We sell motors and drives to firms that build small CNC routers and engravers, and their complaint is always the same: the Z axis drops when the power goes. I want a closed-loop stepper motor with an encoder and a brake that holds with the power off. It has to bolt in where their present motors sit: NEMA 34, 86 mm square flange, 73 mm pilot, four M6 screws on a 69.6 mm square, and a 14 mm shaft 38 mm long with a 5 x 5 x 25 key and M5 in its end. Behind the flange there's 155 mm, and 62 mm from the shaft's axis up to the top of any cable entry. Keep it under 4 kg.

Our drive gives 48 V and 6 A a phase. I need 4.5 N m holding torque, 1.8 degree steps, 2,000 rpm unloaded, and 1,000 encoder lines on a 5 V, six-wire RS-422 link. The brake must hold 4.5 N m, rock no more than 1 degree, and still release when its 24 V supply sags to 20 V on a hot day. Belts pull 300 N sideways 10 mm from the flange; along the shaft allow 40 N either way. It works in dry halls at -10 to 50 C, IP40. Customers' service people should be able to change the encoder electronics without pulling the rotor.

We'll take 20,000 a year, and the works cost should stay near 75 euros. The contract maker is a motor works. Two things to live with there: grinding and assembly share one hall, so there's steel dust about, and nobody on the line will shim gaps or pair up parts by hand.

# The design

## What the belt, the drive and a power cut ask for

1. **Torque sets the rotor.** 4.5 N m at a 24 mm radius is 188 N at the teeth. Over two cores of 20 mm that is 188 / (π × 48 × 40) = 31 kPa, which takes a very small air gap: 0.075 mm.

2. **The belt sets the bearings.** Their centres stand 11 and 77 mm behind the flange. 300 N at 10 mm in front puts 300 × 87 / 66 = 395 N on the front one and 95 N on the rear. Two shielded 6203 bearings, rated at about 9.5 kN, carry that easily. The shaft bends at 300 × 21 / 482 mm³ = 13 MPa in its 17 mm journal.

## Where the brake goes

3. **Order along the shaft: motor, brake, encoder.** A brake 35.9 mm long ahead of the front bearing would stretch the belt's lever from 21 to 57 mm and load that bearing with 560 N. An encoder between motor and brake could be reached only by stripping the brake. At the tail, the code disc comes off with the brake left in place.

4. **Springs, not a permanent magnet, hold the shaft.** A permanent-magnet brake has no spline play, but its coil must cancel a fixed field. Sized for 20 V at 130 °C, that coil takes about 1.2 × 1.43 = 1.7 times the current at 24 V cold, and can pull the brake on again.

## A 0.075 mm gap that nobody shims

5. **The bells centre in the stator's own bore.** Each has a 48.14 mm hub, 2 mm deep in the honed 48.15 mm bore, turned in one chucking with its bearing seat. The rotor's teeth are ground between the shaft's centres after the cores are on. Play, run-out and side load add up to 0.013 + 0.014 + 0.013 + 0.015 + 0.005 + 0.010 = 0.070 mm cold, without the bearings' clearance.

6. **One rotor sheet serves both cores.** There are 50 teeth, so a quarter turn is 12.5 teeth. Two keys 90° apart on the shaft give the half-tooth offset with a single die. A 5 mm neodymium ring lies between the cores. The shaft is 303 stainless, which hardly carries the field past them.

7. **The magnet goes in dead.** It is magnetised in the closed motor, so it can't gather the hall's steel dust.

8. **Eight poles, 20 turns each.** At 6 A that is 120 ampere-turns a pole. More turns would raise the inductance with their square, and 2,000 rpm already means 50 × 33.3 = 1,670 Hz. Four coils of 3.0 m of 1 mm wire make a phase of about 0.26 Ω cold.

## Holding 4.5 N m, and letting go at 20 V

9. **One disc with two rubbing faces.** Six springs of 63 N give 378 N. At a friction of 0.35 and a mean radius of 25.6 mm they hold 378 × 0.35 × 2 × 0.0256 = 6.8 N m. A single face would need 756 N of springs, and the magnet pulls an estimated 450 N at 20 V and 130 °C.

10. **Three ground spacers set the gap.** They are 9.93 mm long: armature 3.8, disc 6.0, travel 0.13. Spacers and plates are ground and the disc is faced, so the gap needs no adjusting. The spacers also take the armature's torque.

11. **The splines get 0.13 mm of play.** That is 0.65° of rock, and the armature's notches add 0.17°. Pressed and moulded teeth then go together without pairing.

## Keeping lining dust and belt jerks from the encoder

12. **A reflective reader.** It looks at the disc from one side, so the disc slides on after the board. A reader that straddles the disc would have to be fitted round its rim. 1,000 lines give 4,000 counts, 20 to a step.

13. **A wall between brake and encoder.** The housing's end wall carries a lip seal on the shaft, and the encoder hood's gasket closes the brake's cable window.

14. **A wave washer pushes the rotor back with 105 N.** A 40 N pull therefore doesn't move the disc. A harder jerk can flatten the washer, which moves the disc 1.0 mm and still leaves 1.8 mm to the board's face, room for a reader about 1 mm high.

## A shell for 75 euros

15. **Four die castings in A380 round an uncased stack.** Milled from bar, the brake housing alone would start as 86 × 86 × 43.5 mm, or 0.87 kg. At 20,000 a year dies suit it better. The stack is its own outer wall, so there is no separate tube.

16. **Long screws meet in one hole.** Four M4 x 70 come from the front and four M4 x 65 from the rear, into the same through holes of the rear bell. Their tips stay 1.0 mm apart.

17. **Leads under two hoods.** The motor lead is soldered to a ring board that joins the coils. The encoder lead plugs into its board, and the brake lead joins the coil's tails at an inline plug. Each hood squeezes a gasket with the cable grommet moulded on, and a rib grips the jackets.

## Making

- Bells, housing, cover: die cast with draft, turned where they locate, painted; all but the front bell are tapped.
- 104 stator and 80 rotor sheets: M400-50A from progressive dies, interlocked in the die.
- Shaft: turned, keyseated, ground between centres.
- Brake yoke, splined hub, spacers: pressed and sintered, finished on working faces.
- Armature and fixed plate: mild steel, blanked, ground flat, nickel plated.
- Friction disc: brake lining hot-pressed with bakelite as its binder, guaranteed for a friction of 0.35 on nickel-plated steel, faced on both sides.
- Slot insulators in PA6, bobbin in PBT-GF30, hoods in PA6-GF30: injection moulded.
- Gaskets: moulded NBR.
- Coils: needle wound on the insulated poles.
- Disc hub: turned aluminium.
- Brake springs: coiled spring steel.
- Boards: FR4. Insulating sheet and labels: die-cut PET.
- Bought: bearings, magnet, washer, keys, key sleeve, brake wire, code disc, lip seal, screws.

## Assembly

1. Insulate and wind the stator, then solder on the coil board and motor lead.
2. Press one core on the shaft, bond the magnet against it and press on the other core; grind the teeth and wash. Press on the rear bearing and brake hub with the output end on the anvil, then the front bearing.
3. Put the stator in the rear bell and slide the rotor in, hub first: its 24 mm pass a 25 mm hole.
4. Add washer, front bell, tie screws, motor gasket and motor hood, then magnetise. The model's order still fits gasket and hood only after the encoder cover, which leaves the lead window open to dust and must be changed.
5. Screw on the brake magnet; build springs, spacers, armature, disc and plate round the hub.
6. Lead the coil's tails through the housing's window and slide the housing on.
7. Fit encoder board, disc and lead, then cover, encoder gasket and encoder hood.
8. Test torque, brake and counting direction; add key and labels.

For service, the encoder hood, cover and disc come off, then three screws free the board. The cover's screws also hold the brake housing, so it must be kept seated meanwhile.

## Check against the brief

- **Flange, pilot, shaft, key:** met: 86 mm, 73 mm, 14 x 38 mm and 5 x 5 x 25, with 6.5 mm holes on a 69.6 mm square and M5 in the shaft's end.
- **155 mm behind the flange:** met by the motor itself, 143.5 mm. Missed with its leads: those of encoder and brake leave rearward, and have 14 mm to turn in, where a 5 mm screened cable wants a radius of about 25. The encoder hood must let them out sideways, and its mouth, cord grip and gasket have to be worked out for that.
- **62 mm above the axis:** met, 55.5 mm.
- **4 kg:** met, about 3.7 kg.
- **4.5 N m holding:** to be tested. Cores of 17.5 mm would give an estimated 4.6 N m with stacks pressed to 98% iron, but only about 4.3 at 97%. The cores are therefore 20 mm long. That gives 4.3 × 20 / 17.5 = 4.9 at most, but less with the same magnet, so the field must be computed again.
- **1.8° steps, 1,000 lines:** met: 50 teeth make 50 × 4 = 200 steps a turn, and the disc has 1,000 lines.
- **Six-wire RS-422:** missed as yet. The lead has the six wires, but the board's reader and line driver have still to be chosen and laid out.
- **2,000 rpm unloaded at 48 V:** to be tested. 4.5 N m from 6 A in both phases means a back-EMF of 4.5 / (6 × √2) × 209 = 111 V peak, so the drive must weaken the field. Whether 6 A suffice for that must first be worked out from the inductance.
- **Brake holds 4.5 N m:** to be tested. It has 6.8 N m at a friction of 0.35, but no margin at 0.25 with springs 0.5 mm short. A slipping Z axis can crush a hand, so the disc is a lining guaranteed for 0.35 on nickel-plated steel, good for 6.3 N m even with those springs. It must still prove its friction.
- **Rock of 1°:** to be tested. It is 0.8° at nominal sizes, but 0.035 mm more play in the splines would use up the rest. The model sets no limits for the teeth yet; they must keep within that.
- **Release at 20 V, hot:** to be tested. The 450 N holds for a 0.20 mm gap. With a travel of 0.15 mm tolerances would allow 0.22; with 0.13 the gap stays within 0.13 + 0.07 = 0.20. That leaves the disc as little as 0.13 - 0.07 = 0.06 mm for both faces, so it must be checked for drag when hot. Lining wear can widen the gap past 0.20, so the pull there and a wear limit have to be worked out.
- **300 N sideways:** met by the bearings, not shown for the air gap. Only 0.005 mm of it is left at worst, before the C3 bearings' clearance and the aluminium seats, which at 96 °C outgrow the bearings by about 0.015 mm a side. The sum must be redone hot, and the gap or the fits changed if the teeth could touch.
- **40 N along the shaft:** met: the washer's 105 N outweighs a pull, and a push goes into the rear bearing's seat.
- **-10 to 50 °C:** missed with the brake's inline plug. The case may reach 96 °C, and the plug, a JST PH, is rated for only 85 °C. One good for 105 °C has to be found that carries 0.55 A at that heat and fits under the hood. The rest is to be tested: 96 °C is close for the NBR gaskets and the PA6 insulators, and the reader's rating must be checked before boards are ordered. At 96 °C the case burns whoever touches it: the warning label bears the hot-surface sign, ISO 7010 W017, and the manual must tell the machine's builder to guard the motor without shutting off its air.
- **IP40:** to be tested. The ring round the shaft is 0.5 mm wide.
- **Encoder service with the rotor in place:** met: the board's 15 mm bore passes the shaft's 12 mm tail.
- **Steel dust, no hand fitting:** no hand fitting is met by the ground spacers. Steel dust is missed as yet: the late magnetising keeps it out only once the model's order closes the motor first.
- **75 euros:** not costed, which has to be done before release. The castings and the single rotor sheet serve it.

The model that follows still lacks the sideways hood, the plug for 105 °C, the encoder board's reader and line driver, limits for the spline teeth, and an order that closes the motor before it is magnetised. All of them hold up its release.

design.py (build123d, millimetres) builds the pieces and their assembly, and ends with product, the parts list, where each made piece names the folder of its shop programs. Its other words: bodies: what moves as one, the first standing still; joins: how the copies of a body hold; joints: a tree, each at 0 in the pose drawn; after: joints that move first; flexible: thin and springy; stops: copies that meet at the end of a range; springs: their two ends; order: each copy with the way it comes from, and how far; show: about six seconds of the product at work; along: threaded on before the wire is fixed; in_place: wound, tied or threaded where it sits; yearly: how many are made in a year; spec: the ratings, loads, sizes and flows of such a product; drives: what moves each axis; tools: tool points with their payload; harnesses: wires and cables with their ends, holds and runs, cut to length; tolerances: datums, sizes and fits that matter, by piece. Part 1 of 2:

FILE: design.py
"""Two-phase closed-loop hybrid stepper motor, 86 mm frame, 4.5 N m, with spring brake and 1,000-line encoder.

Round the shaft, pieces are drawn with Z toward the output end and Y up. Hoods and seals are drawn with Z up.
"""
from functools import cache
from math import acos, atan2, cos, degrees, hypot, radians, sin, sqrt, tan

from build123d import *


# Frame
FRAME = 86
HALF = FRAME / 2
LUG = 28.5  # half the width of a side, between the corner recesses
RECESS_R, LUG_R = 5, 2.5
FLANGE_T, FLANGE_R = 9.5, 4
MOUNT_SQUARE, MOUNT_D = 69.6, 6.5  # NEMA 34
PILOT_D, PILOT_H, PILOT_EDGE = 73, 1.6, 0.3  # NEMA 34
DISH_D, DISH_FLOOR_D = 54, 49.5
SHAFT_HOLE_D = 18
BELL_L, STACK_L, HOUSING_L, COVER_L = 16.5, 52, 41.5, 17
TIE_OUT, TIE_SIDE, TIE_HOLE_D, TIE_L, COVER_SCREW_L = 38.5, 24, 4.5, 70, 65
TIE_RECESS_D, TIE_RECESS_DEPTH = 9.2, 4.5
COVER_RECESS_FROM, COVER_RECESS_R, COVER_RECESS_DEPTH = (17, 33), 5.5, 3
SEAM_R, BLEND_R = 1.4, 1

# Die castings
STOCK, DRAFT, CORE_DRAFT, HOUSING_DRAFT, ROOT_R, LEAD_IN = 0.5, 1, 2, 0.6, 1, 0.4
ROOM_HALF, ROOM_LUG, ROOM_R = 40, 25.5, 3
BELL_DIAGONAL, HOUSING_DIAGONAL = 38.5, 39.2
FRONT_FLOOR, FLOOR = 3, 2.5
HOUSING_FLOOR = FLOOR - HOUSING_L
LONG_PIN_D = 3.8  # the housing's screw holes are cored from both ends, then drilled
PAD_Y = 38.5  # the top wall is thicker for the hood screws
TAIL_WAY_W = 10  # a groove along that wall passes 2 mm or more over the brake, for the coil's tails
REGISTER_D, REGISTER_H, REGISTER_WALL, REGISTER_PLAY = 81, 2, 2, 0.04
SOCKET_DEPTH = REGISTER_H + 0.5
HUB_IN, HUB_PLAY, HUB_UNDERCUT = 2, 0.01, 0.6  # the bells' hubs centre in the stator bore

# Magnetic circuit: 4.9 N m at most with 6 A in both phases, if the stacks are pressed to 97% iron
SHEET = 0.5
ROTOR_D, AIR_GAP, TEETH = 48, 0.075, 50
BORE_D = ROTOR_D + 2 * AIR_GAP
TOOTH_PITCH = 360 / TEETH
GROOVE_W, GROOVE_DEPTH, FLANK = 1.85, 1.25, 20  # teeth are 0.39 of the pitch, and widen so that their roots don't saturate
POLES, POLE_TEETH, POLE_W = 8, 6, 11
SHOE_BACK, SHOE_TIP_R, SHOE_ANGLE, SLOT_BACK, SLOT_R = 27.8, 26.3, 19.4, 37.1, 0.8
CORE_L, CORE_BORE = 20, 21
DIE_PILOT_R, DIE_PILOT_ANGLES, DIE_PILOT_D = 16, (90, 270), 3  # holes in the rotor sheets for the die's pilots
INTERLOCK_D, INTERLOCK_H = 3, 0.25  # half-sheared pegs, by which the die stacks the sheets
STATOR_INTERLOCK, ROTOR_INTERLOCK = (-22.5, 35.5), (12, 12)  # one in each quarter
CORE_TURN = 90  # between the two cores' keys: twelve and a half teeth
MAGNET_D, MAGNET_BORE, MAGNET_T = 46, 23.1, 5
STATOR_SHEETS, CORE_SHEETS = round(STACK_L / SHEET), round(CORE_L / SHEET)

# Winding
LINER_T, LINER_L, LINER_MOUTH, CAP_T, CAP_BORE, SADDLE_H = 1.1, 25, 3.4, 0.9, 51.6, 1.9
FENCE_IN, FENCE_OUT, FENCE_H = 36.1, 37.4, 6.7
CHEEK_AT, CHEEK_T, CHEEK_W = 27.4, 1.2, 17
POST_R, POST_ANGLES, POST_D, PEG_D, PEG_H = 38.3, (22.5, 157.5, 292.5), 2.8, 1.8, 2.4
WIRE_D, ENAMEL, WIRE_PITCH, WIRE_BEND, FIRST_ROW = 1, 0.04, 1.1, 1.5, 35.45
LAYERS = (6, 5, 4, 5)  # 20 turns, 0.3 ohm a phase; the middle layers leave the first row to the start lead
COIL_HALF_W = POLE_W / 2 + LINER_T + WIRE_D / 2 + ENAMEL
COIL_HALF_L = STACK_L / 2 + SADDLE_H + WIRE_D / 2 + ENAMEL
COIL_ENDS = [(FIRST_ROW, COIL_HALF_W), (FIRST_ROW, -COIL_HALF_W - (len(LAYERS) - 1) * WIRE_PITCH)]
BOARD_T, COIL_BOARD_BORE, COIL_HOLE_D, PEG_HOLE_D = 1.6, 52, 1.3, 2
PHASE_PADS, PHASE_HOLE_D = [(x, 28.4) for x in (-5.1, -1.7, 1.7, 5.1)], 1.4  # B+, B-, A+, A
FOIL_D, FOIL_T, FOIL_GAP = 75, 0.25, 20

# Shaft and bearings
SHAFT_D, SHAFT_OUT, SHOULDER_OUT, SHOULDER_R, SHAFT_CHAMFER = 14, 38, 1.5, 0.8, 0.8
END_THREAD, END_THREAD_L, END_DRILL_D, END_DRILL_L = 5, 10, 4.2, 13
FRONT_CENTRE, REAR_CENTRE = 4.6, 2.6  # depths of the 60 degree centre holes
KEY = (5, 25, 3)  # DIN 6885 A: width and height, length, depth in the shaft
BRAKE_KEY = (4, 12, 2.5)  # DIN 6885 A
CORE_KEY = (4, 18, 2.5)  # DIN 6885 A
KEYWAY_DEPTH, KEYWAY_PLAY = 1.8, 0.01  # in brake hub and rotor sheets, DIN 6885
KEY_GRIP = 0.03  # keyseats are P9
KEY_ANGLE = 253
SLEEVE_FROM, SLEEVE_L, SLEEVE_T, SLEEVE_GRIP = 14.5, 20, 0.35, 0.05
BEARING_BORE, BEARING_D, BEARING_W, INNER_RING_D = 17, 40, 12, 24.4  # 6203
JOURNAL_D = BEARING_BORE + 0.005  # the upper limit of 17 j5
RELIEF_D, RELIEF_DEPTH = 33, 0.7
WAVE_IN, WAVE_T, WAVE_GAP, WAVE_SQUEEZE = 34, 0.5, 1.5, 0.2
NECK_D, SPLINE_BORE, TAIL_BORE, SLIP = 15, 12, 8, 0.02
CORE_SEAT_D, HUB_SEAT_D = CORE_BORE + 0.03, SPLINE_BORE + 0.02  # press fits
MAGNET_SEAT_D, MAGNET_SEAT_L = MAGNET_BORE - 0.1, MAGNET_T + 0.05  # the cores stop on its shoulders, clear of the magnet
UNDERCUT_D, UNDERCUT_W = 20.4, 1  # at those shoulders

# Brake: 380 N of springs on two faces of 25.6 mm mean radius hold 6.8 N m at the lining's friction of 0.35,
# and 4.5 N m at 0.25 with springs 0.5 short. At 20 V and 130 C the magnet pulls 450 N across a gap of 0.2.
BRAKE_D, BRAKE_L, BRAKE_BORE, BRAKE_CIRCLE_R, BRAKE_GAP = 75, 35.88, 25, 33, 0.13
PLATE_T, ARMATURE_BORE, PLATE_BORE = 3.8, 25.5, 36
LINING_D, LINING_BORE, LINING_T, WEB_T = 57, 45, 6, 5
SPACER_D, SPACER_L = 6.5, BRAKE_GAP + PLATE_T + LINING_T
YOKE_L = BRAKE_L - SPACER_L - PLATE_T
POCKET_IN, POCKET_OUT, POCKET_DEPTH = 38, 57, 17
BOBBIN_L, BOBBIN_T, BOBBIN_RIM, BOBBIN_PLAY, BOBBIN_DRAFT = 16, 1.3, 0.9, 0.1, 0.6
BOBBIN_ROOT_R, BOBBIN_EDGE_R = 0.7, 1.9  # inside and outside, where its tube meets the flanges
POTTING_GAP, LEAD_SLOT_W, LEAD_SLOT_DEPTH = 0.6, 3, 4.5
MOUNT_ANGLES, SPACER_ANGLES = (0, 120, 240), (60, 180, 300)
SPRING_ANGLES = [angle + side for angle in SPACER_ANGLES for side in (-18, 18)]
HEAD_NOTCH, SPACER_NOTCH = 8.5, SPACER_D + 0.1
NOTCH_R = BRAKE_CIRCLE_R - 0.3  # only the notches' flanks touch the spacers, so the armature can't bind
SPRING_D, SPRING_WIRE, SPRING_COILS, SPRING_FREE, SPRING_L, SPRING_HOLE_D = 6, 1, 9, 22, 15, 6.5  # 63 N each
SPLINES, SPLINE_TIP_D, SPLINE_ROOT_D, SPLINE_ROOT_W, SPLINE_FLANK, SPLINE_L = 20, 24, 21, 2.4, 22, 15
SPLINE_PLAY = 0.13  # over both flanks: 0.65 degrees, and 0.8 with the armature's notches
SPLINE_LEAD = 2  # the hub's ends are chamfered to below the roots, and centre the disc
HUB_WAY_D = SPLINE_TIP_D + 1  # the rear bell's hole passes the hub, which comes with the rotor
BRAKE_SPIGOT_D, BRAKE_SOCKET_DEPTH = 28, REGISTER_H + 0.3  # the yoke keeps 600 mm2 of iron past its socket
M3_CLEAR, M3_CORE, M3_SINK, M4_CORE = 3.4, 2.5, 6.9, 3.3
PLATE_THREAD_L = 7.5

# Encoder
DUST_SEAL_D, DUST_SEAL_W, DUST_SEAL_GRIP = 18, 3, 0.1  # shaft seal 12 x 18 x 3 between brake and encoder
WALL_HOLE_D, SEAL_BOSS_D, SEAL_BOSS_H, SEAL_LEAD = 14.5, 24, 1.5, 0.8
ENCODER_D, ENCODER_FLAT, ENCODER_BORE, BOARD_HOLE_D = 64, 29.5, 15, 3.2
BOSS_R, BOSS_ANGLES, BOSS_D = 27, (35, 145, 270), 7
DISC_D, DISC_BORE, DISC_T, DISC_OVER_BOARD, TRACK_R = 42, 12, 0.5, 2.8, 17.97  # 1,000 lines at 225 an inch
DISC_HUB_D, DISC_HUB_L, DISC_HUB_EDGE, DISC_SPIGOT_D, DISC_SPIGOT_L = 18, 5.8, 0.3, DISC_BORE - 0.03, 1.5

ENCODER_CORES = [("GND", "black", 0.1), ("+5V", "red", 0.1), ("EA+", "yellow", 0.02), ("EA-", "green", 0.02),
                 ("EB+", "blue", 0.02), ("EB-", "white", 0.02)]  # pins 1 to 6: net, colour, amps

# Hoods, each measured from the face where its leads leave: station of that face and the way it looks, length,
# half width at foot and top, heights of skirt and top, bevels (along, down) at mouth and back, screws (x, y),
# and: grommet (width, height), cables (y, diameter), depth of the gasket's collars under the hood
MOTOR_HOOD = dict(at=-61.5, way=1, length=22.5, foot=14, top=7, skirt=2.2, height=10, mouth=(0.3, 0.3), back=(9.5, 8.5),
                  screws=[(-12.5, y) for y in (-10.3, 10.3)], grommet=(9, 8.2), cables=[(0, 6.4)], collar=5.4)
ENCODER_HOOD = dict(at=-141, way=-1, length=37, foot=16, top=11.5, skirt=3.2, height=11.5, mouth=(2.5, 3), back=(1.4, 1.4),
                    screws=[(x, y) for x in (-8, -26) for y in (-12.3, 12.3)], grommet=(14, 7.6),
                    cables=[(-2.9, 5), (3.3, 4.2)], collar=3.4)
HOOD_WALL, HOOD_DRAFT, HOOD_POCKET_D, HOOD_SEAT = 1.5, 3, 6.4, 2.5
HOOD_FOOT_D, HOOD_ROOT_R = 5, HOOD_WALL / 2
GROMMET_ROOM_H = 8.5  # the room between end wall and rib ends while it is wide enough for that radius
JAW_AT, JAW_T, JAW_GRIP, SADDLE_TO = 4.5, 1, 0.9, 5.8  # cord grip: a rib squeezes each jacket to that share, on a saddle
SEAL_GAP, GROMMET_L, CABLE_H = 1, 3.2, 3.8
SEAL_TOP = HALF + SEAL_GAP
SEAL_SQUEEZE, ARCH_SQUEEZE, CABLE_SQUEEZE = 0.3, 0.2, 0.15  # 16 to 23% of the rubber
LEAD_WINDOW = (4, -14.3, 13.6)  # from z, to z, width: open to the rear bell's rim
BRAKE_WINDOW = (-20.3, -32, 12)  # in the brake housing
ENCODER_WINDOW = (4, -9, 12)  # open to the cover's rim
WINDOW_R, COLLAR_T = 3.2, 0.9
BEND_ROOM_D = 8.5  # in the gasket, where the encoder's cores bend down over the housing's rounded edge
DUST_WALL_T, TAIL_HOLE_AT, TAIL_HOLE_D = 1.5, -108, 1.4  # the gasket shuts the brake's window round the coil's tails

# Labels: along the shaft, across it, middle (z, y)
NAMEPLATE, WARNING, LABEL_T = (30, 50, (-48, 0)), (15.5, 25.5, (-8.5, -1.5)), 0.1

# Stations along the shaft, from the flange face
STACK_FRONT = -BELL_L
STACK_REAR = STACK_FRONT - STACK_L
STACK_MID = STACK_FRONT - STACK_L / 2
HOUSING_AT = STACK_REAR - BELL_L
COVER_AT = HOUSING_AT - HOUSING_L
FRONT_SEAT, REAR_SEAT = -3.5, -83  # floors of the bearing seats
FRONT_SHOULDER, REAR_SHOULDER = FRONT_SEAT - WAVE_GAP - BEARING_W, REAR_SEAT + BEARING_W
NORTH_CORE, SOUTH_CORE = STACK_MID + MAGNET_SEAT_L / 2, STACK_MID - MAGNET_SEAT_L / 2  # the cores' inner faces
COIL_BOARD_AT = STACK_REAR - FENCE_H - BOARD_T
BRAKE_AT = HOUSING_AT - REGISTER_H
POLE_FACE = BRAKE_AT - YOKE_L
BRAKE_BOSS_TOP = BRAKE_AT + 8.5
SPLINE_AT = -108  # the brake hub's shoulder
ENCODER_AT = COVER_AT - REGISTER_H
DISC_BACK = ENCODER_AT - BOARD_T - DISC_OVER_BOARD - DISC_T
TAIL_SHOULDER, TAIL_END = DISC_BACK + DISC_SPIGOT_L, DISC_BACK - DISC_HUB_L
KEY_AT, BRAKE_KEY_AT = SHAFT_OUT - 0.5 - KEY[1] / 2, SPLINE_AT - SPLINE_L / 2
CORE_KEY_OUT = CORE_L - (CORE_KEY[1] - CORE_KEY[0]) / 2  # a key's flanks clock its core before the press fit bites
NORTH_KEY_AT, SOUTH_KEY_AT = NORTH_CORE + CORE_KEY_OUT, SOUTH_CORE - CORE_KEY_OUT
QUARTERS = (0, 90, 180, 270)


def turned(point, angle):
    """A point of the XY plane, turned about the origin."""
    (x, y), a = point, radians(angle)
    return x * cos(a) - y * sin(a), x * sin(a) + y * cos(a)


def on_circle(radius, angles):
    return [turned((radius, 0), angle) for angle in angles]


def lean(length, angle):
    return abs(length) * tan(radians(angle))


TIES = [turned((TIE_SIDE, TIE_OUT), angle) for angle in QUARTERS]
PEGS = on_circle(POST_R, [180 - angle for angle in POST_ANGLES])  # of the rear insulator, which faces backward


# ---------------------------------------------------------------- shared sketches and features

def half_section(*points):
    """A section through the axis, from (radius, z) corners."""
    with BuildSketch(Plane.XZ) as section:
        Polygon(*points, align=None)
    return section.sketch


def ring_section(bore, outside, z0, z1):
    return half_section((bore / 2, z0), (outside / 2, z0), (outside / 2, z1), (bore / 2, z1))


def drafted(outline, z0, z1, angle):
    """A prism from z0 that narrows toward z1."""
    with BuildPart() as prism:
        extrude(Pos(0, 0, z0) * outline, amount=abs(z1 - z0), dir=(0, 0, z1 - z0))
        draft(faces().filter_by(Plane.XY, reverse=True), Plane((0, 0, z0), z_dir=(0, 0, z1 - z0)), angle)
    return prism.part


def cone(diameter, z0, z1, angle, tip_r=0):
    """A core pin or boss of that diameter at its tip z0, which widens toward z1."""
    with BuildPart() as pin:
        revolve(half_section((0, z0), (diameter / 2, z0), (diameter / 2 + lean(z1 - z0, angle), z1), (0, z1)), Axis.Z)
        if tip_r:
            fillet(edges().filter_by(GeomType.CIRCLE).sort_by(SortBy.RADIUS)[0], tip_r)
    return pin.part


def open_slot(centre, width, angle):
    """A slot with a round end about centre, which runs out at that angle."""
    with BuildSketch() as slot:
        with Locations(Location(centre, angle) * Pos(6, 0)):
            SlotCenterToCenter(12, width)
    return slot.sketch


def body_outline():
    """The frame's square with its four corner recesses."""
    with BuildSketch() as outline:
        Rectangle(FRAME, 2 * LUG)
        Rectangle(2 * LUG, FRAME)
        fillet(vertices().filter_by(lambda v: max(abs(v.X), abs(v.Y)) < LUG + 1), RECESS_R)
        fillet(vertices().filter_by(lambda v: max(abs(v.X), abs(v.Y)) > HALF - 1), LUG_R)
    return outline.sketch


def room(diagonal, mouth, floor, angle, groove=0):
    """The hollow of a casting: it leaves metal round the tie screws and under the hoods, but for a groove of that width."""
    across = diagonal * sqrt(2)
    corners = []
    for quarter, side in zip(QUARTERS, (PAD_Y, ROOM_HALF, ROOM_HALF, ROOM_HALF)):
        corners += [turned(p, quarter) for p in ((across - ROOM_LUG, ROOM_LUG), (across - side, side), (-ROOM_LUG, side))]
    if groove:
        corners[2:2] = [(groove / 2 + ROOM_R, PAD_Y), (groove / 2, ROOM_HALF), (-groove / 2, ROOM_HALF), (-groove / 2 - ROOM_R, PAD_Y)]
    with BuildSketch() as outline:
        Polygon(*corners, align=None)
        fillet(vertices(), ROOM_R)
    with BuildPart() as hollow:
        add(drafted(outline.sketch, mouth, floor, angle))
        fillet(edges().filter_by_position(Axis.Z, floor - 0.01, floor + 0.01), ROOT_R)
    return hollow.part


def cup_skin(length, angle):
    """The outside of a casting from its rim back, with a rounded far edge."""
    with BuildPart() as skin:
        add(drafted(body_outline(), STOCK, -length, angle))
        fillet(edges().group_by(Axis.Z)[0], SEAM_R)
    return skin.part


def cast_hub_section(tip, root):
    """A bell's hub as cast, blended into the floor."""
    way = 1 if tip > root else -1
    r_tip = BORE_D / 2 + STOCK
    r_root = r_tip + lean(tip - root, CORE_DRAFT)
    with BuildSketch(Plane.XZ) as section:
        Polygon((0, tip), (r_tip, tip), (r_root, root), (r_root + 2, root), (r_root + 2, root - way), (0, root - way), align=None)
        fillet(vertices().sort_by_distance((r_root, root, 0))[0], ROOT_R)
    return section.sketch


def bell_cuts(rim, seat, way):
    """What the lathe takes from a bell's open side: rim, hub spigot and bearing seat (H7)."""
    spigot, bore, tip, under = (BORE_D - HUB_PLAY) / 2, BEARING_D / 2, rim + way * HUB_IN, rim - way * HUB_UNDERCUT
    return [half_section((FRAME, rim), (spigot + 3, rim), (spigot + 3, under), (spigot, under), (spigot, tip - way * LEAD_IN),
                         (spigot - LEAD_IN, tip), (FRAME, tip)),
            half_section((0, seat), (bore, seat), (bore, tip - way * LEAD_IN), (bore + LEAD_IN, tip), (0, tip))]


def register_cut(face):
    """What the lathe takes round the register on a casting's rear face."""
    r, top = (REGISTER_D - REGISTER_PLAY) / 2, face - REGISTER_H
    return [(FRAME, top - 5), (FRAME, face), (r, face), (r, top + LEAD_IN), (r - LEAD_IN, top)]


def socket_section():
    """The faced rim and the counterbore that takes a register."""
    r = REGISTER_D / 2
    return half_section((0, 1), (FRAME, 1), (FRAME, 0), (r + LEAD_IN, 0), (r, -LEAD_IN), (r, -SOCKET_DEPTH), (0, -SOCKET_DEPTH))


def on_hood(hood, x=0, y=0, z=0):
    """A point of a hood, in the product's frame."""
    return [hood["at"] + hood["way"] * x, hood["way"] * y, HALF + SEAL_TOP + z]


HOOD_SCREWS = [on_hood(hood, x, y, HOOD_SEAT) for hood in (MOTOR_HOOD, ENCODER_HOOD) for x, y in hood["screws"]]


def hood_holes(rim, length):
    """(x, z) of the hood screws that go into the casting whose rim stands at that station."""
    return [(y, station - rim) for station, y, _ in HOOD_SCREWS if -length < station - rim < 0]


BELL_TAPS, HOUSING_TAPS, COVER_TAPS = hood_holes(STACK_REAR, BELL_L), hood_holes(HOUSING_AT, HOUSING_L), hood_holes(COVER_AT, COVER_L)
TOP_CUT_DEPTH = 6.5


def top_cuts(window, taps):
    """The lead window and the M3 holes through a casting's top wall."""
    z0, z1, width = window
    with BuildPart() as cuts:
        with BuildSketch(Plane.XZ.offset(-HALF)):
            with Locations((0, (z0 + z1) / 2)):
                RectangleRounded(width, z0 - z1, WINDOW_R)
            with Locations(*taps):
                Circle(3 / 2)
        extrude(amount=TOP_CUT_DEPTH)
    return cuts.part


# ---------------------------------------------------------------- castings

@cache
def front_bell_skin():
    with BuildSketch() as flange:
        RectangleRounded(FRAME, FRAME, FLANGE_R)
    with BuildPart() as skin:
        add(drafted(flange.sketch, -FLANGE_T, STOCK, DRAFT))
        add(drafted(body_outline(), -FLANGE_T, -BELL_L - STOCK, DRAFT))
        add(cone(PILOT_D + 2 * STOCK, PILOT_H, 0, 5))
        revolve(half_section((0, 0), (DISH_FLOOR_D / 2, 0), (DISH_D / 2, PILOT_H), (0, PILOT_H)), Axis.Z, mode=Mode.SUBTRACT)
        fillet(edges().filter_by(GeomType.CIRCLE).filter_by(lambda e: DISH_FLOOR_D - 1 < 2 * e.radius < DISH_D + 1), 1.5)
        with GridLocations(MOUNT_SQUARE, MOUNT_SQUARE, 2, 2):
            add(cone(MOUNT_D, -FLANGE_T, STOCK, 3), mode=Mode.SUBTRACT)
        recess = drafted(open_slot(TIES[0], TIE_RECESS_D, 90), STOCK, -TIE_RECESS_DEPTH, 3)
        with PolarLocations(0, 4):
            add(recess, mode=Mode.SUBTRACT)
        mouths = edges(Select.LAST).filter_by_position(Axis.Z, 1 - TIE_RECESS_DEPTH, -1)
        fillet(mouths.filter_by(lambda e: max(abs(e.center().X), abs(e.center().Y)) > HALF - 1), BLEND_R)
    return skin.part


@cache
def front_bell_casting():
    rim, tip = -BELL_L - STOCK, -BELL_L - HUB_IN
    with BuildPart() as casting:
        add(front_bell_skin())
        add(room(BELL_DIAGONAL, rim, -FRONT_FLOOR, CORE_DRAFT), mode=Mode.SUBTRACT)
        revolve(cast_hub_section(tip, -FRONT_FLOOR), Axis.Z)
        add(cone(BEARING_D - 1.6, FRONT_SEAT - STOCK, tip, CORE_DRAFT, ROOT_R), mode=Mode.SUBTRACT)
        add(cone(SHAFT_HOLE_D - 1.2, 0, FRONT_SEAT - STOCK, 4), mode=Mode.SUBTRACT)
        with Locations(*TIES):
            add(cone(TIE_HOLE_D, -TIE_RECESS_DEPTH, rim, CORE_DRAFT), mode=Mode.SUBTRACT)
    return casting.part


def make_front_bell():
    with BuildPart() as bell:
        add(front_bell_casting())
        for section in bell_cuts(-BELL_L, FRONT_SEAT, -1):
            revolve(section, Axis.Z, mode=Mode.SUBTRACT)
        revolve(half_section((FRAME, 0), (PILOT_D / 2, 0), (PILOT_D / 2, PILOT_H - PILOT_EDGE), (PILOT_D / 2 - PILOT_EDGE, PILOT_H),
                             (FRAME, PILOT_H)), Axis.Z, mode=Mode.SUBTRACT)  # flange face and pilot
        Hole(SHAFT_HOLE_D / 2)
    return bell.part


@cache
def rear_bell_skin():
    brake_face = -BELL_L - REGISTER_H
    with BuildPart() as skin:
        add(cup_skin(BELL_L + STOCK, DRAFT))
        add(cone(REGISTER_D + 0.6, brake_face - STOCK, -BELL_L, 5))
        add(cone(BRAKE_SPIGOT_D + 0.6, brake_face - REGISTER_H, brake_face, 5))
        with Locations(*TIES):
            add(cone(2.5, -BELL_L / 2, -BELL_L - STOCK, CORE_DRAFT), mode=Mode.SUBTRACT)
    return skin.part


@cache
def rear_bell_casting():
    floor, seat = FLOOR - BELL_L, REAR_SEAT - STACK_REAR
    with BuildSketch() as boss:
        with Locations((BRAKE_CIRCLE_R + 2.5, 0)):
            SlotOverall(13, 8)
    with BuildSketch() as root:
        with Locations((BRAKE_CIRCLE_R + 2, 0)):
            SlotOverall(14, 10)
    with BuildPart() as casting:
        add(rear_bell_skin())
        add(room(BELL_DIAGONAL, STOCK, floor, CORE_DRAFT), mode=Mode.SUBTRACT)
        revolve(cast_hub_section(HUB_IN, floor), Axis.Z)
        brake_boss = drafted(boss.sketch, floor - 0.5, BRAKE_BOSS_TOP - STACK_REAR, 5)
        boss_root = drafted(root.sketch, floor - 0.2, floor + 1.3, 45)
        with Locations(*[Rot(0, 0, angle) for angle in MOUNT_ANGLES]):
            add([brake_boss, boss_root])
        add(cone(BEARING_D - 1.7, seat + STOCK, HUB_IN, CORE_DRAFT, ROOT_R), mode=Mode.SUBTRACT)
        add(cone(RELIEF_D - 2, seat + STOCK - RELIEF_DEPTH, seat + STOCK, 45), mode=Mode.SUBTRACT)
        add(cone(HUB_WAY_D - 1.4, -BELL_L - 2 * REGISTER_H, seat + STOCK, 4), mode=Mode.SUBTRACT)
        with Locations(*TIES):
            add(cone(2.5, -BELL_L / 2, STOCK, CORE_DRAFT), mode=Mode.SUBTRACT)
    return casting.part


def make_rear_bell():
    seat, brake_face, spigot = REAR_SEAT - STACK_REAR, -BELL_L - REGISTER_H, (BRAKE_SPIGOT_D - REGISTER_PLAY) / 2
    end = brake_face - REGISTER_H
    with BuildPart() as bell:
        add(rear_bell_casting())
        for section in bell_cuts(0, seat, 1):
            revolve(section, Axis.Z, mode=Mode.SUBTRACT)
        revolve(ring_section(0, RELIEF_D, seat - RELIEF_DEPTH, seat), Axis.Z, mode=Mode.SUBTRACT)  # clears the inner ring
        revolve(half_section(*register_cut(-BELL_L), (spigot, brake_face), (spigot, end + LEAD_IN), (spigot - LEAD_IN, end)),
                Axis.Z, mode=Mode.SUBTRACT)
        Hole(HUB_WAY_D / 2)
        with Locations(*TIES, *on_circle(BRAKE_CIRCLE_R, MOUNT_ANGLES)):
            Hole(4 / 2)  # M4
        add(top_cuts(LEAD_WINDOW, BELL_TAPS), mode=Mode.SUBTRACT)
    return bell.part


@cache
def brake_housing_skin():
    top, lip = -HOUSING_L - REGISTER_H - STOCK, REGISTER_D - 2 * REGISTER_WALL
    with BuildPart() as skin:
        add(cup_skin(HOUSING_L + STOCK, HOUSING_DRAFT))
        add(cone(REGISTER_D + 0.6, top, -HOUSING_L, 5))
        add(cone(lip - 0.5, -HOUSING_L, top, 6, ROOT_R), mode=Mode.SUBTRACT)
        with Locations(*on_circle(BOSS_R, BOSS_ANGLES)):
            add(cone(BOSS_D, top, -HOUSING_L, 6))
        add(cone(SEAL_BOSS_D, -HOUSING_L - SEAL_BOSS_H, -HOUSING_L, 45))
        with Locations(*TIES):
            add(cone(LONG_PIN_D, -HOUSING_L / 2, -HOUSING_L - STOCK, CORE_DRAFT), mode=Mode.SUBTRACT)
    return skin.part


@cache
def brake_housing_casting():
    seat = HOUSING_FLOOR - DUST_SEAL_W + STOCK
    with BuildPart() as casting:
        add(brake_housing_skin())
        add(room(HOUSING_DIAGONAL, STOCK, HOUSING_FLOOR, DRAFT, TAIL_WAY_W), mode=Mode.SUBTRACT)
        add(cone(DUST_SEAL_D - 1.3, seat, HOUSING_FLOOR, 6, STOCK), mode=Mode.SUBTRACT)
        add(cone(WALL_HOLE_D, -HOUSING_L - SEAL_BOSS_H, seat, 6), mode=Mode.SUBTRACT)
        with Locations(*TIES):
            add(cone(LONG_PIN_D, -HOUSING_L / 2, STOCK, CORE_DRAFT), mode=Mode.SUBTRACT)
    return casting.part


def make_brake_housing():
    top, seat, bore = -HOUSING_L - REGISTER_H, HOUSING_FLOOR - DUST_SEAL_W, DUST_SEAL_D / 2
    with BuildPart() as housing:
        add(brake_housing_casting())
        revolve(socket_section(), Axis.Z, mode=Mode.SUBTRACT)
        revolve(half_section((0, seat), (bore, seat), (bore, HOUSING_FLOOR - SEAL_LEAD), (bore + lean(SEAL_LEAD, 30), HOUSING_FLOOR),
                             (0, HOUSING_FLOOR)), Axis.Z, mode=Mode.SUBTRACT)  # the dust seal's seat, H8
        revolve(half_section(*register_cut(-HOUSING_L), (0, top), (0, top - 5)), Axis.Z, mode=Mode.SUBTRACT)
        with Locations(*on_circle(BOSS_R, BOSS_ANGLES)):
            Hole(3 / 2)  # M3
        with Locations(*TIES):
            Hole(TIE_HOLE_D / 2)
        add(top_cuts(BRAKE_WINDOW, HOUSING_TAPS), mode=Mode.SUBTRACT)
    return housing.part


def cover_recess(wall):
    """The recess for a cover screw's head, or with a wall the step that it makes inside."""
    with BuildSketch() as corner:
        with Locations([(COVER_RECESS_FROM[0] - wall, COVER_RECESS_FROM[1] - wall)]):
            RectangleRounded(30, 30, COVER_RECESS_R + wall, align=Align.MIN)
    with BuildPart() as recess:
        add(drafted(corner.sketch, -COVER_L, COVER_RECESS_DEPTH + wall - COVER_L, 4))
        fillet(edges().group_by(Axis.Z)[-1], ROOT_R + wall)
    return recess.part


@cache
def encoder_cover_skin():
    recess = cover_recess(0)
    with BuildPart() as skin:
        add(cup_skin(COVER_L, DRAFT))
        with PolarLocations(0, 4):
            add(recess, mode=Mode.SUBTRACT)
    return skin.part


@cache
def encoder_cover_casting():
    step = cover_recess(FLOOR)
    with BuildPart() as hollow:
        add(room(HOUSING_DIAGONAL, STOCK, FLOOR - COVER_L, CORE_DRAFT))
        with PolarLocations(0, 4):
            add(step, mode=Mode.SUBTRACT)
    with BuildPart() as casting:
        add(encoder_cover_skin())
        add(hollow.part, mode=Mode.SUBTRACT)
        with Locations(*TIES):
            add(cone(TIE_HOLE_D, COVER_RECESS_DEPTH - COVER_L, STOCK, 1.5), mode=Mode.SUBTRACT)
    return casting.part


def make_encoder_cover():
    with BuildPart() as cover:
        add(encoder_cover_casting())
        revolve(socket_section(), Axis.Z, mode=Mode.SUBTRACT)
        add(top_cuts(ENCODER_WINDOW, COVER_TAPS), mode=Mode.SUBTRACT)
    return cover.part


# ---------------------------------------------------------------- stator

def slot_corners():
    """A winding slot, from one shoe's tip round the yoke to the next, centred on +X."""
    half = 180 / POLES
    side = [turned((SHOE_TIP_R, 0), SHOE_ANGLE), (SHOE_BACK, POLE_W / 2), (SLOT_BACK, POLE_W / 2)]
    side = [turned(p, -half) for p in side]
    return [*side, (SLOT_BACK / cos(radians(half)), 0), *[(x, -y) for x, y in reversed(side)]]


def slot_outline(inset=0):
    with BuildSketch() as slot:
        Polygon(*slot_corners(), align=None)
        if inset:
            offset(amount=-inset, kind=Kind.INTERSECTION)
        else:
            fillet(vertices().sort_by(Axis.X)[2:], SLOT_R)
    return slot.sketch


def groove_corners(radius, way, over=0.35):
    """The groove between two teeth, on +X: from over the air gap into the iron, outward (1) or inward (-1)."""
    side = [(radius + way * depth, GROOVE_W / 2 - depth * tan(radians(FLANK))) for depth in (-over, GROOVE_DEPTH)]
    return [*[(x, -way * y) for x, y in side], *[(x, way * y) for x, y in reversed(side)]]


GROOVE_ANGLES = [360 / POLES * pole + TOOTH_PITCH * (k + 1 - POLE_TEETH / 2) for pole in range(POLES) for k in range(POLE_TEETH - 1)]


def interlocks(point, z):
    """Four round slugs from z up: the pits under a sheet, or the pegs on it."""
    with BuildPart() as slugs:
        with BuildSketch(Plane.XY.offset(z)):
            with PolarLocations(0, 4), Locations([point]):
                Circle(INTERLOCK_D / 2)
        extrude(amount=INTERLOCK_H)
    return slugs.part


def make_stator_lamination():
    slot, corners = slot_outline(), slot_corners()
    with BuildPart() as lamination:
        with BuildSketch():
            add(body_outline())
            Circle(BORE_D / 2, mode=Mode.SUBTRACT)
            with PolarLocations(0, POLES, 180 / POLES):
                add(slot, mode=Mode.SUBTRACT)
                Polygon((0, 0), corners[0], corners[-1], align=None, mode=Mode.SUBTRACT)  # mouth for the winding needle
            with Locations(*[Rot(0, 0, angle) for angle in GROOVE_ANGLES]):
                Polygon(*groove_corners(BORE_D / 2, 1), align=None, mode=Mode.SUBTRACT)
            with Locations(*TIES):
                Circle(TIE_HOLE_D / 2, mode=Mode.SUBTRACT)
        extrude(amount=SHEET)
        add(interlocks(STATOR_INTERLOCK, 0), mode=Mode.SUBTRACT)
        add(interlocks(STATOR_INTERLOCK, SHEET))
    return lamination.part


def octagon(apothem):
    with BuildSketch() as outline:
        RegularPolygon(apothem, POLES, major_radius=False, rotation=180 / POLES)
    return outline.sketch


def make_slot_insulator():
    """Its cap lies on the stack's end at z = 0, and its eight liners reach down into the slots."""
    window = slot_outline(LINER_T)
    mouth = [(SHOE_BACK - 5, -LINER_MOUTH / 2 - lean(6, 180 / POLES)), (SHOE_BACK + 1, -LINER_MOUTH / 2)]  # the lips end square
    with BuildSketch() as opening:
        add(window)
        Polygon(*mouth, *[(x, -y) for x, y in reversed(mouth)], align=None)
    with BuildSketch() as wall:
        add(slot_outline())
        add(opening.sketch, mode=Mode.SUBTRACT)
    with BuildSketch() as cheek_foot:
        with Locations((CHEEK_AT, 0)):
            Rectangle(CHEEK_T, CHEEK_W)
    with BuildPart() as saddle:  # the end turns bend over it
        with BuildSketch(Plane.YZ.offset(CHEEK_AT)):
            Rectangle(POLE_W + 2 * LINER_T, SADDLE_H, align=(Align.CENTER, Align.MIN))
            fillet(vertices().group_by(Axis.Y)[-1], SADDLE_H - CAP_T)
        extrude(amount=FENCE_IN + 0.5 - CHEEK_AT)
        add(drafted(cheek_foot.sketch, CAP_T, FENCE_H, DRAFT))
    liner = drafted(wall.sketch, 0, -LINER_L, 0.5)
    with BuildPart() as insulator:
        add(drafted(octagon(FENCE_OUT), CAP_T, FENCE_H, DRAFT))
        add(drafted(octagon(FENCE_IN + lean(FENCE_H, DRAFT)), FENCE_H, CAP_T, DRAFT), mode=Mode.SUBTRACT)
        with BuildSketch():
            add(octagon(FENCE_OUT))
            Circle(CAP_BORE / 2, mode=Mode.SUBTRACT)
            with PolarLocations(0, POLES, 180 / POLES):
                add(opening.sketch, mode=Mode.SUBTRACT)
        extrude(amount=CAP_T)
        with PolarLocations(0, POLES, 180 / POLES):
            add(liner)
        with PolarLocations(0, POLES):
            add(saddle.part)
        with Locations(*on_circle(POST_R, POST_ANGLES)):
            add(cone(POST_D, FENCE_H, CAP_T, DRAFT))
            add(cone(PEG_D, FENCE_H + PEG_H, FENCE_H, DRAFT))
    return insulator.part


def coil_legs():
    """The wire's straight legs, each from a point to a point. The front corners step a row, and the rear crossing a layer."""
    tail = -(STACK_L / 2 + FENCE_H + BOARD_T + 0.8)
    legs, x, start = [], 0, tail
    for layer, turns in enumerate(LAYERS):
        build, step = layer * WIRE_PITCH, WIRE_PITCH if layer % 2 else -WIRE_PITCH
        y, z, r = COIL_HALF_W + build, COIL_HALF_L + build, WIRE_BEND + build
        for turn in range(turns):
            next_y = y + WIRE_PITCH if turn == turns - 1 else y
            legs += [((x, y, start), (x, y, z - r)), ((x + step / 2, y - r, z), (x + step / 2, r - y, z)),
                     ((x + step, -y, z - r), (x + step, -y, r - z)), ((x + step, r - y, -z), (x + step, next_y - r, -z))]
            x, start = x + step, r - z
    return [(Vector(a), Vector(b)) for a, b in [*legs[:-2], (legs[-2][0], (x, -y, tail))]]


def make_phase_coil():
    legs = coil_legs()
    with BuildPart() as coil:
        with BuildLine() as path:
            Line(*legs[0])
            for (a, b), (c, e) in zip(legs, legs[1:]):
                into, out = (b - a).normalized(), (e - c).normalized()
                if abs(c.X - b.X) < 1e-6:
                    TangentArc(b, c, tangent=into)
                else:
                    radius, rise = abs(c.Z - b.Z), Vector(c.X - b.X, 0, 0)
                    helix = [b + (into * sin(radians(t)) + out * (1 - cos(radians(t)))) * radius + rise * t / 90 for t in range(0, 91, 15)]
                    Spline(*helix, tangents=(into, out))
                Line(c, e)
        with BuildSketch(Plane.XY.offset(legs[0][0].Z)):
            with Locations((0, COIL_HALF_W)):
                Circle(WIRE_D / 2)
        sweep(path=path.wire())
    return coil.part


def make_coil_board():
    with BuildPart() as board:
        with BuildSketch():
            add(octagon(FENCE_OUT))
            Circle(COIL_BOARD_BORE / 2, mode=Mode.SUBTRACT)
            with PolarLocations(0, POLES), Locations(*COIL_ENDS):
                Circle(COIL_HOLE_D / 2, mode=Mode.SUBTRACT)
            with Locations(*PHASE_PADS):
                Circle(PHASE_HOLE_D / 2, mode=Mode.SUBTRACT)
            with Locations(*PEGS):
                Circle(PEG_HOLE_D / 2, mode=Mode.SUBTRACT)
        extrude(amount=BOARD_T)
    return board.part


def make_insulating_sheet():
    with BuildPart() as foil:
        with BuildSketch():
            Circle(FOIL_D / 2)
            Circle(COIL_BOARD_BORE / 2, mode=Mode.SUBTRACT)
            Rectangle(FOIL_GAP, FOIL_D, align=(Align.CENTER, Align.MIN), mode=Mode.SUBTRACT)  # the phase leads pass here
        extrude(amount=FOIL_T)
    return foil.part


# ---------------------------------------------------------------- rotor

def keyway_corners(bore, key):
    """A keyway on +X, from inside the bore outward."""
    side = [(bore / 2 - 1, (key[0] + KEYWAY_PLAY) / 2), (bore / 2 + KEYWAY_DEPTH, (key[0] + KEYWAY_PLAY) / 2)]
    return [*[(x, -y) for x, y in side], *reversed(side)]


def make_rotor_lamination():
    """It is symmetric about its keyway, so the key sets its teeth whichever side is up."""
    with BuildSketch() as keyway:
        Polygon(*keyway_corners(CORE_BORE, CORE_KEY), align=None)
        fillet(vertices(), SHEET / 2)
    with BuildPart() as lamination:
        with BuildSketch():
            Circle(ROTOR_D / 2)
            Circle(CORE_BORE / 2, mode=Mode.SUBTRACT)
            add(keyway.sketch, mode=Mode.SUBTRACT)
            with PolarLocations(0, TEETH):
                Polygon(*groove_corners(ROTOR_D / 2, -1), align=None, mode=Mode.SUBTRACT)
            with Locations(*on_circle(DIE_PILOT_R, DIE_PILOT_ANGLES)):
                Circle(DIE_PILOT_D / 2, mode=Mode.SUBTRACT)
        extrude(amount=SHEET)
        add(interlocks(ROTOR_INTERLOCK, 0), mode=Mode.SUBTRACT)
        add(interlocks(ROTOR_INTERLOCK, SHEET))
    return lamination.part


def make_rotor_magnet():
    with BuildPart() as magnet:
        revolve(ring_section(MAGNET_BORE, MAGNET_D, -MAGNET_T / 2, MAGNET_T / 2), Axis.Z)
    return magnet.part


def step(diameter, z, edge=0.3, angle=45):
    """A step of the shaft: its end that is farther from the magnet, and the chamfer there, across and along."""
    return diameter, z, edge, edge / tan(radians(angle))


def press_seat(bore, seat, z, bite, *chamfer):
    """Two steps: from z the part slides, and finds its key; from bite on it is pressed."""
    return [step(bore - SLIP, z, *chamfer), step(seat, bite, (seat - bore + SLIP) / 2, 5)]


FRONT_STEPS = [step(SHAFT_D, SHAFT_OUT, SHAFT_CHAMFER), step(JOURNAL_D, SHOULDER_OUT, LEAD_IN),
               *press_seat(CORE_BORE, CORE_SEAT_D, FRONT_SHOULDER, NORTH_CORE + CORE_L), step(MAGNET_SEAT_D, NORTH_CORE)]
REAR_STEPS = [step(TAIL_BORE - SLIP, TAIL_END, LEAD_IN),
              *press_seat(SPLINE_BORE, HUB_SEAT_D, TAIL_SHOULDER, BRAKE_KEY_AT - (BRAKE_KEY[1] - BRAKE_KEY[0]) / 2, SEAL_LEAD, 25),
              step(NECK_D, SPLINE_AT), step(JOURNAL_D, REAR_SEAT - 1, LEAD_IN),
              *press_seat(CORE_BORE, CORE_SEAT_D, REAR_SHOULDER, SOUTH_CORE - CORE_L), step(MAGNET_SEAT_D, SOUTH_CORE)]
UNDERCUTS = [(NORTH_CORE, NORTH_CORE + UNDERCUT_W), (SOUTH_CORE - UNDERCUT_W, SOUTH_CORE)]
# Each keyseat: key, the shaft's diameter, the key's middle, its angle round the shaft, how far the seat runs on toward the front
KEYSEATS = [(KEY, SHAFT_D, KEY_AT, 0, KEY[0]), (BRAKE_KEY, SPLINE_BORE, BRAKE_KEY_AT, 0, 0),
            (CORE_KEY, CORE_BORE, SOUTH_KEY_AT, 0, 0), (CORE_KEY, CORE_BORE, NORTH_KEY_AT, CORE_TURN, 0)]


def stepped(steps, way):
    """(radius, z) corners of a shaft's end, from its axis up the steps."""
    corners, below = [], 0
    for diameter, z, edge, along in steps:
        shoulder = [(diameter / 2 - edge, z)] if diameter / 2 - edge > below + 0.01 else []
        corners += [(below, z), *shoulder, (diameter / 2, z + way * along)]
        below = diameter / 2
    return corners


def make_shaft():
    drill_end = SHAFT_OUT - END_DRILL_L
    with BuildPart() as shaft:
        with BuildSketch(Plane.XZ):
            Polygon(*stepped(FRONT_STEPS, -1), *reversed(stepped(REAR_STEPS, 1)), align=None)
            fillet(vertices().sort_by_distance((SHAFT_D / 2, SHOULDER_OUT, 0))[0], SHOULDER_R)
        revolve(axis=Axis.Z)
        for z0, z1 in UNDERCUTS:
            revolve(ring_section(UNDERCUT_D, MAGNET_SEAT_D, z0, z1), Axis.Z, mode=Mode.SUBTRACT)
        revolve(half_section((0, SHAFT_OUT), (END_DRILL_D / 2, SHAFT_OUT), (END_DRILL_D / 2, drill_end),
                             (0, drill_end - lean(END_DRILL_D / 2, 20))), Axis.Z, mode=Mode.SUBTRACT)
        with Locations((0, 0, SHAFT_OUT)):
            Hole(END_THREAD / 2, END_THREAD_L)  # M5
        for end, depth in ((SHAFT_OUT, -FRONT_CENTRE), (TAIL_END, REAR_CENTRE)):
            revolve(half_section((0, end), (lean(depth, 30), end), (0, end + depth)), Axis.Z, mode=Mode.SUBTRACT)
        for (width, length, depth), diameter, middle, angle, run_out in KEYSEATS:
            with BuildSketch(Plane.YZ.rotated((0, 0, angle)).offset(diameter / 2 - depth)):
                with Locations((0, middle + run_out / 2)):
                    SlotOverall(length + run_out, width - KEY_GRIP, rotation=90)
        extrude(amount=SHAFT_D / 2, mode=Mode.SUBTRACT)
    return shaft.part


def parallel_key(width, length):
    with BuildPart() as key:
        with BuildSketch(Plane.YZ):
            SlotOverall(length, width, rotation=90)
        extrude(amount=width)
    return key.part


def make_output_key():
    return parallel_key(*KEY[:2])


def make_brake_key():
    return parallel_key(*BRAKE_KEY[:2])


def make_core_key():
    return parallel_key(*CORE_KEY[:2])


def make_key_sleeve():
    """Shrunk over shaft and key, it keeps the key in until the motor is fitted."""
    width, _, depth = KEY
    r, top = SHAFT_D / 2 - SLEEVE_GRIP, SHAFT_D / 2 - depth + width
    touch = degrees(atan2(width / 2, top) + acos(r / hypot(top, width / 2)))
    with BuildSketch() as inside:
        Circle(r)
        Polygon((0, 0), turned((r, 0), -touch), (top, -width / 2), (top, width / 2), turned((r, 0), touch), align=None)
    with BuildPart() as sleeve:
        with BuildSketch():
            offset(inside.sketch, SLEEVE_T)
            add(inside.sketch, mode=Mode.SUBTRACT)
        extrude(amount=SLEEVE_L)
    return sleeve.part


def make_bearing_inner_ring():
    with BuildPart() as ring:
        revolve(ring_section(BEARING_BORE, INNER_RING_D, 0, BEARING_W), Axis.Z)
        chamfer(edges().filter_by(GeomType.CIRCLE).group_by(SortBy.RADIUS)[0], 0.6)
    return ring.part


def make_bearing_outer_ring():
    with BuildPart() as ring:
        revolve(ring_section(INNER_RING_D + 0.5, BEARING_D, 0, BEARING_W), Axis.Z)
        chamfer(edges().filter_by(GeomType.CIRCLE).group_by(SortBy.RADIUS)[-1], 0.6)
        for z in (0, BEARING_W):  # the shields lie below the ring's faces
            revolve(ring_section(INNER_RING_D, BEARING_D - 6, z - 0.4, z + 0.4), Axis.Z, mode=Mode.SUBTRACT)
    return ring.part


def make_wave_washer():
    """Three waves, drawn a little higher than the gap that they press in. It is split, and clings in the bearing seat."""
    rise = (WAVE_GAP + WAVE_SQUEEZE - WAVE_T) / 2
    with BuildLine() as rims:
        for diameter in (WAVE_IN, BEARING_D):
            Spline(*[(*turned((diameter / 2, 0), a), rise * (1 - cos(radians(3 * a)))) for a in range(35, 386, 10)])
    with BuildPart() as washer:
        add(Solid.extrude(Face.make_surface_from_curves(*rims.edges()), (0, 0, WAVE_T)))
    return washer.part


# ---------------------------------------------------------------- brake

def make_brake_body():
    """The magnet yoke: its pole face is z = 0, its back lies on the rear bell."""
    spring_depth = SPRING_L - BRAKE_GAP
    with BuildPart() as body:
        revolve(ring_section(BRAKE_BORE, BRAKE_D, 0, YOKE_L), Axis.Z)
        with Locations((0, 0, YOKE_L)):
            Hole(BRAKE_SPIGOT_D / 2, BRAKE_SOCKET_DEPTH)  # H7, for the rear bell's spigot
        chamfer(edges().filter_by(GeomType.CIRCLE).group_by(Axis.Z)[-1].sort_by(SortBy.RADIUS)[0], LEAD_IN)
        revolve(ring_section(POCKET_IN, POCKET_OUT, 0, POCKET_DEPTH), Axis.Z, mode=Mode.SUBTRACT)
        with Locations(*on_circle(BRAKE_CIRCLE_R, MOUNT_ANGLES)):
            Hole(TIE_HOLE_D / 2)
        with Locations(*on_circle(BRAKE_CIRCLE_R, SPRING_ANGLES)):
            Hole(SPRING_HOLE_D / 2, spring_depth)
        with Locations(*on_circle(BRAKE_CIRCLE_R, SPACER_ANGLES)):
            Hole(3 / 2)  # M3
            with Locations((0, 0, YOKE_L)):
                Hole(M3_CLEAR / 2, YOKE_L - PLATE_THREAD_L)
        with BuildSketch():
            with Locations((0, BRAKE_CIRCLE_R)):
                Rectangle(LEAD_SLOT_W, 12)
        extrude(amount=LEAD_SLOT_DEPTH, mode=Mode.SUBTRACT)
    return body.part


BOBBIN_IN, BOBBIN_OUT = POCKET_IN / 2 + BOBBIN_PLAY, POCKET_OUT / 2 - POTTING_GAP
WINDING = [(BOBBIN_OUT, BOBBIN_RIM), (BOBBIN_IN + BOBBIN_T, BOBBIN_T),
           (BOBBIN_IN + BOBBIN_T, BOBBIN_L - BOBBIN_T), (BOBBIN_OUT, BOBBIN_L - BOBBIN_RIM)]


def winding_section():
    with BuildSketch(Plane.XZ) as section:
        Polygon(*WINDING, align=None)
        fillet(vertices().group_by(Axis.X)[0], BOBBIN_ROOT_R)
    return section.sketch


def bobbin_ring():
    """The bobbin with its winding space filled. The rounded mouths of its bore lead it on to the inner pole."""
    with BuildPart() as ring:
        revolve(ring_section(0, 2 * BOBBIN_OUT, 0, BOBBIN_L), Axis.Z)
        add(cone(2 * BOBBIN_IN, 0, BOBBIN_L, BOBBIN_DRAFT), mode=Mode.SUBTRACT)
        fillet(edges().filter_by(GeomType.CIRCLE).sort_by(SortBy.RADIUS)[:2], BOBBIN_EDGE_R)
    return ring.part


def make_brake_bobbin():
    with BuildPart() as bobbin:
        add(bobbin_ring())
        revolve(winding_section(), Axis.Z, mode=Mode.SUBTRACT)
    return bobbin.part


def make_brake_coil():
    with BuildPart() as coil:
        revolve(winding_section(), Axis.Z)
    return coil.part


def make_brake_spring():
    with BuildPart() as spring:
        revolve(ring_section(SPRING_D - 2 * SPRING_WIRE, SPRING_D, 0, SPRING_L), Axis.Z)
    return spring.part


def brake_plate_outline(bore, notches):
    """A ring with notches, each (width, angle), on the screw circle."""
    with BuildSketch() as outline:
        Circle(BRAKE_D / 2)
        Circle(bore / 2, mode=Mode.SUBTRACT)
        for width, angle in notches:
            add(open_slot(turned((NOTCH_R, 0), angle), width, angle), mode=Mode.SUBTRACT)
    return outline.sketch


PLATE_NOTCHES = [(HEAD_NOTCH, angle) for angle in MOUNT_ANGLES]
ARMATURE_NOTCHES = PLATE_NOTCHES + [(SPACER_NOTCH, angle) for angle in SPACER_ANGLES]


def make_brake_armature():
    with BuildPart() as armature:
        extrude(brake_plate_outline(ARMATURE_BORE, ARMATURE_NOTCHES), amount=PLATE_T)
    return armature.part


def make_brake_plate():
    with BuildPart() as plate:
        extrude(brake_plate_outline(PLATE_BORE, PLATE_NOTCHES), amount=PLATE_T)
        with Locations((0, 0, PLATE_T)), Locations(*on_circle(BRAKE_CIRCLE_R, SPACER_ANGLES)):
            CounterSinkHole(M3_CLEAR / 2, M3_SINK / 2, counter_sink_angle=90)
    return plate.part

def make_brake_spacer():
    with BuildPart() as spacer:
        revolve(ring_section(M3_CLEAR, SPACER_D, 0, SPACER_L), Axis.Z)
    return spacer.part


def spline_outline(play):
    """Straight-flanked splines; with play, the hole that slides on them."""
    root, tip = SPLINE_ROOT_D / 2 + 2 * play, SPLINE_TIP_D / 2 + 2 * play
    flank = [(r, (SPLINE_ROOT_W + play) / 2 - lean(r - SPLINE_ROOT_D / 2, SPLINE_FLANK)) for r in (root, tip)]
    tooth = [*[(x, -y) for x, y in flank], *reversed(flank)]
    with BuildSketch() as outline:
        Polygon(*[turned(p, 360 / SPLINES * k) for k in range(SPLINES) for p in tooth], align=None)
    return outline.sketch


def hub_hole_outline(bore):
    with BuildSketch() as outline:
        Circle(bore / 2)
        Polygon(*keyway_corners(SPLINE_BORE, BRAKE_KEY), align=None)
    return outline.sketch


def make_brake_hub():
    with BuildPart() as hub:
        extrude(spline_outline(0), amount=SPLINE_L)
        with BuildSketch(Plane.XZ):
            Rectangle(SPLINE_TIP_D / 2 + 1, SPLINE_L, align=Align.MIN)
            chamfer(vertices().group_by(Axis.X)[-1], SPLINE_LEAD + 1)
        revolve(axis=Axis.Z, mode=Mode.INTERSECT)
        extrude(hub_hole_outline(SPLINE_BORE), amount=SPLINE_L, mode=Mode.SUBTRACT)
        for end, inward in ((0, LEAD_IN), (SPLINE_L, -LEAD_IN)):
            add(cone(SPLINE_BORE, end + inward, end, 45), mode=Mode.SUBTRACT)
    return hub.part


def friction_disc(stock):
    web, lining, step = WEB_T / 2, LINING_T / 2 + stock, LINING_BORE / 2
    with BuildPart() as disc:
        revolve(half_section((0, 0), (LINING_D / 2, 0), (LINING_D / 2 - lean(lining, 2), lining), (step + 2 * stock, lining),
                             (step - 1, web), (0, web)), Axis.Z)
        add(cone(SPLINE_ROOT_D, web - LEAD_IN - 2 * SPLINE_PLAY, web, 45), mode=Mode.SUBTRACT)
        mirror(about=Plane.XY)
        extrude(spline_outline(SPLINE_PLAY), amount=lining, both=True, mode=Mode.SUBTRACT)
    return disc.part


def make_friction_disc():
    return friction_disc(0)


# ---------------------------------------------------------------- encoder

def make_dust_seal():
    """A lip seal without a spring. Its back is z = 0, and its lip leans toward the brake."""
    rim, lip, top = (DUST_SEAL_D + DUST_SEAL_GRIP) / 2, SPLINE_BORE / 2 - DUST_SEAL_GRIP, DUST_SEAL_W
    with BuildPart() as seal:
        revolve(half_section((rim, 0), (rim, top), (rim - 1, top), (rim - 1, 1), (lip + 1.4, 1), (lip + 0.7, top - 0.3), (lip, top - 0.3),
                             (lip, top - 0.8), (lip + 0.8, 0)), Axis.Z)
    return seal.part


def make_encoder_board():
    with BuildPart() as board:
        with BuildSketch():
            Circle(ENCODER_D / 2)
            with Locations((0, ENCODER_FLAT)):
                Rectangle(ENCODER_D, ENCODER_D, align=(Align.CENTER, Align.MIN), mode=Mode.SUBTRACT)  # the socket's edge
            Circle(ENCODER_BORE / 2, mode=Mode.SUBTRACT)
            with Locations(*on_circle(BOSS_R, BOSS_ANGLES)):
                Circle(BOARD_HOLE_D / 2, mode=Mode.SUBTRACT)
        extrude(amount=BOARD_T)
    return board.part


def make_disc_hub():
    """The code disc is bonded to its face at z = 0, round the spigot."""
    with BuildPart() as hub:
        revolve(ring_section(TAIL_BORE, DISC_HUB_D, -DISC_HUB_L, 0), Axis.Z)
        revolve(ring_section(TAIL_BORE, DISC_SPIGOT_D, 0, DISC_SPIGOT_L), Axis.Z)
        chamfer(edges().filter_by(GeomType.CIRCLE).group_by(Axis.Z)[-1], DISC_HUB_EDGE)
        with BuildSketch(Plane.YZ):
            with Locations((0, -DISC_HUB_L / 2)):
                Circle(3 / 2)  # M3
        extrude(amount=DISC_HUB_D, mode=Mode.SUBTRACT)
    return hub.part


def make_code_disc():
    with BuildPart() as disc:
        revolve(ring_section(DISC_BORE, DISC_D, 0, DISC_T), Axis.Z)
    return disc.part


# ---------------------------------------------------------------- hoods, seals, labels

def hood_form(hood, wall=0):
    """A hood's roof shape, or with a wall the room under it. Its mouth stands at x = 0."""
    length, foot, top, skirt, height = (hood[size] for size in ("length", "foot", "top", "skirt", "height"))
    (front_along, front_down), (rear_along, rear_down) = hood["mouth"], hood["back"]
    front, rear = -lean(height - front_down, HOOD_DRAFT), lean(height - rear_down, HOOD_DRAFT) - length
    below, spread = -5, lean(5, HOOD_DRAFT)
    side = [(foot + spread, below), (foot - lean(skirt, HOOD_DRAFT), skirt), (top, height)]
    with BuildPart() as form:
        with BuildSketch(Plane.YZ):
            Polygon(*side, *[(-y, z) for y, z in reversed(side)], align=None)
            if wall:
                offset(amount=-wall, kind=Kind.INTERSECTION)
        extrude(amount=2 * length, both=True)
        with BuildSketch(Plane.XZ):
            Polygon((spread, below), (front, height - front_down), (front - front_along, height), (rear + rear_along, height),
                    (rear, height - rear_down), (-length - spread, below), align=None)
            if wall:
                offset(amount=-wall, kind=Kind.INTERSECTION)
        extrude(amount=2 * foot, both=True, mode=Mode.INTERSECT)
        split(bisect_by=Plane.XY)
    return form.part


def screw_pockets(hood, width, z0, z1):
    return [drafted(open_slot((x, y), width, 90 if y > 0 else -90), z0, z1, DRAFT) for x, y in hood["screws"]]


def grommet_outline(hood, over=0):
    width, height = hood["grommet"]
    with BuildSketch(Plane.YZ) as arch:
        Trapezoid(width + 2 * (over + lean(CABLE_H, HOOD_DRAFT)), height + over, 90 - HOOD_DRAFT, align=(Align.CENTER, Align.MIN))
        fillet(vertices().group_by(Axis.Y)[-1], CABLE_H + over)
    return arch.sketch
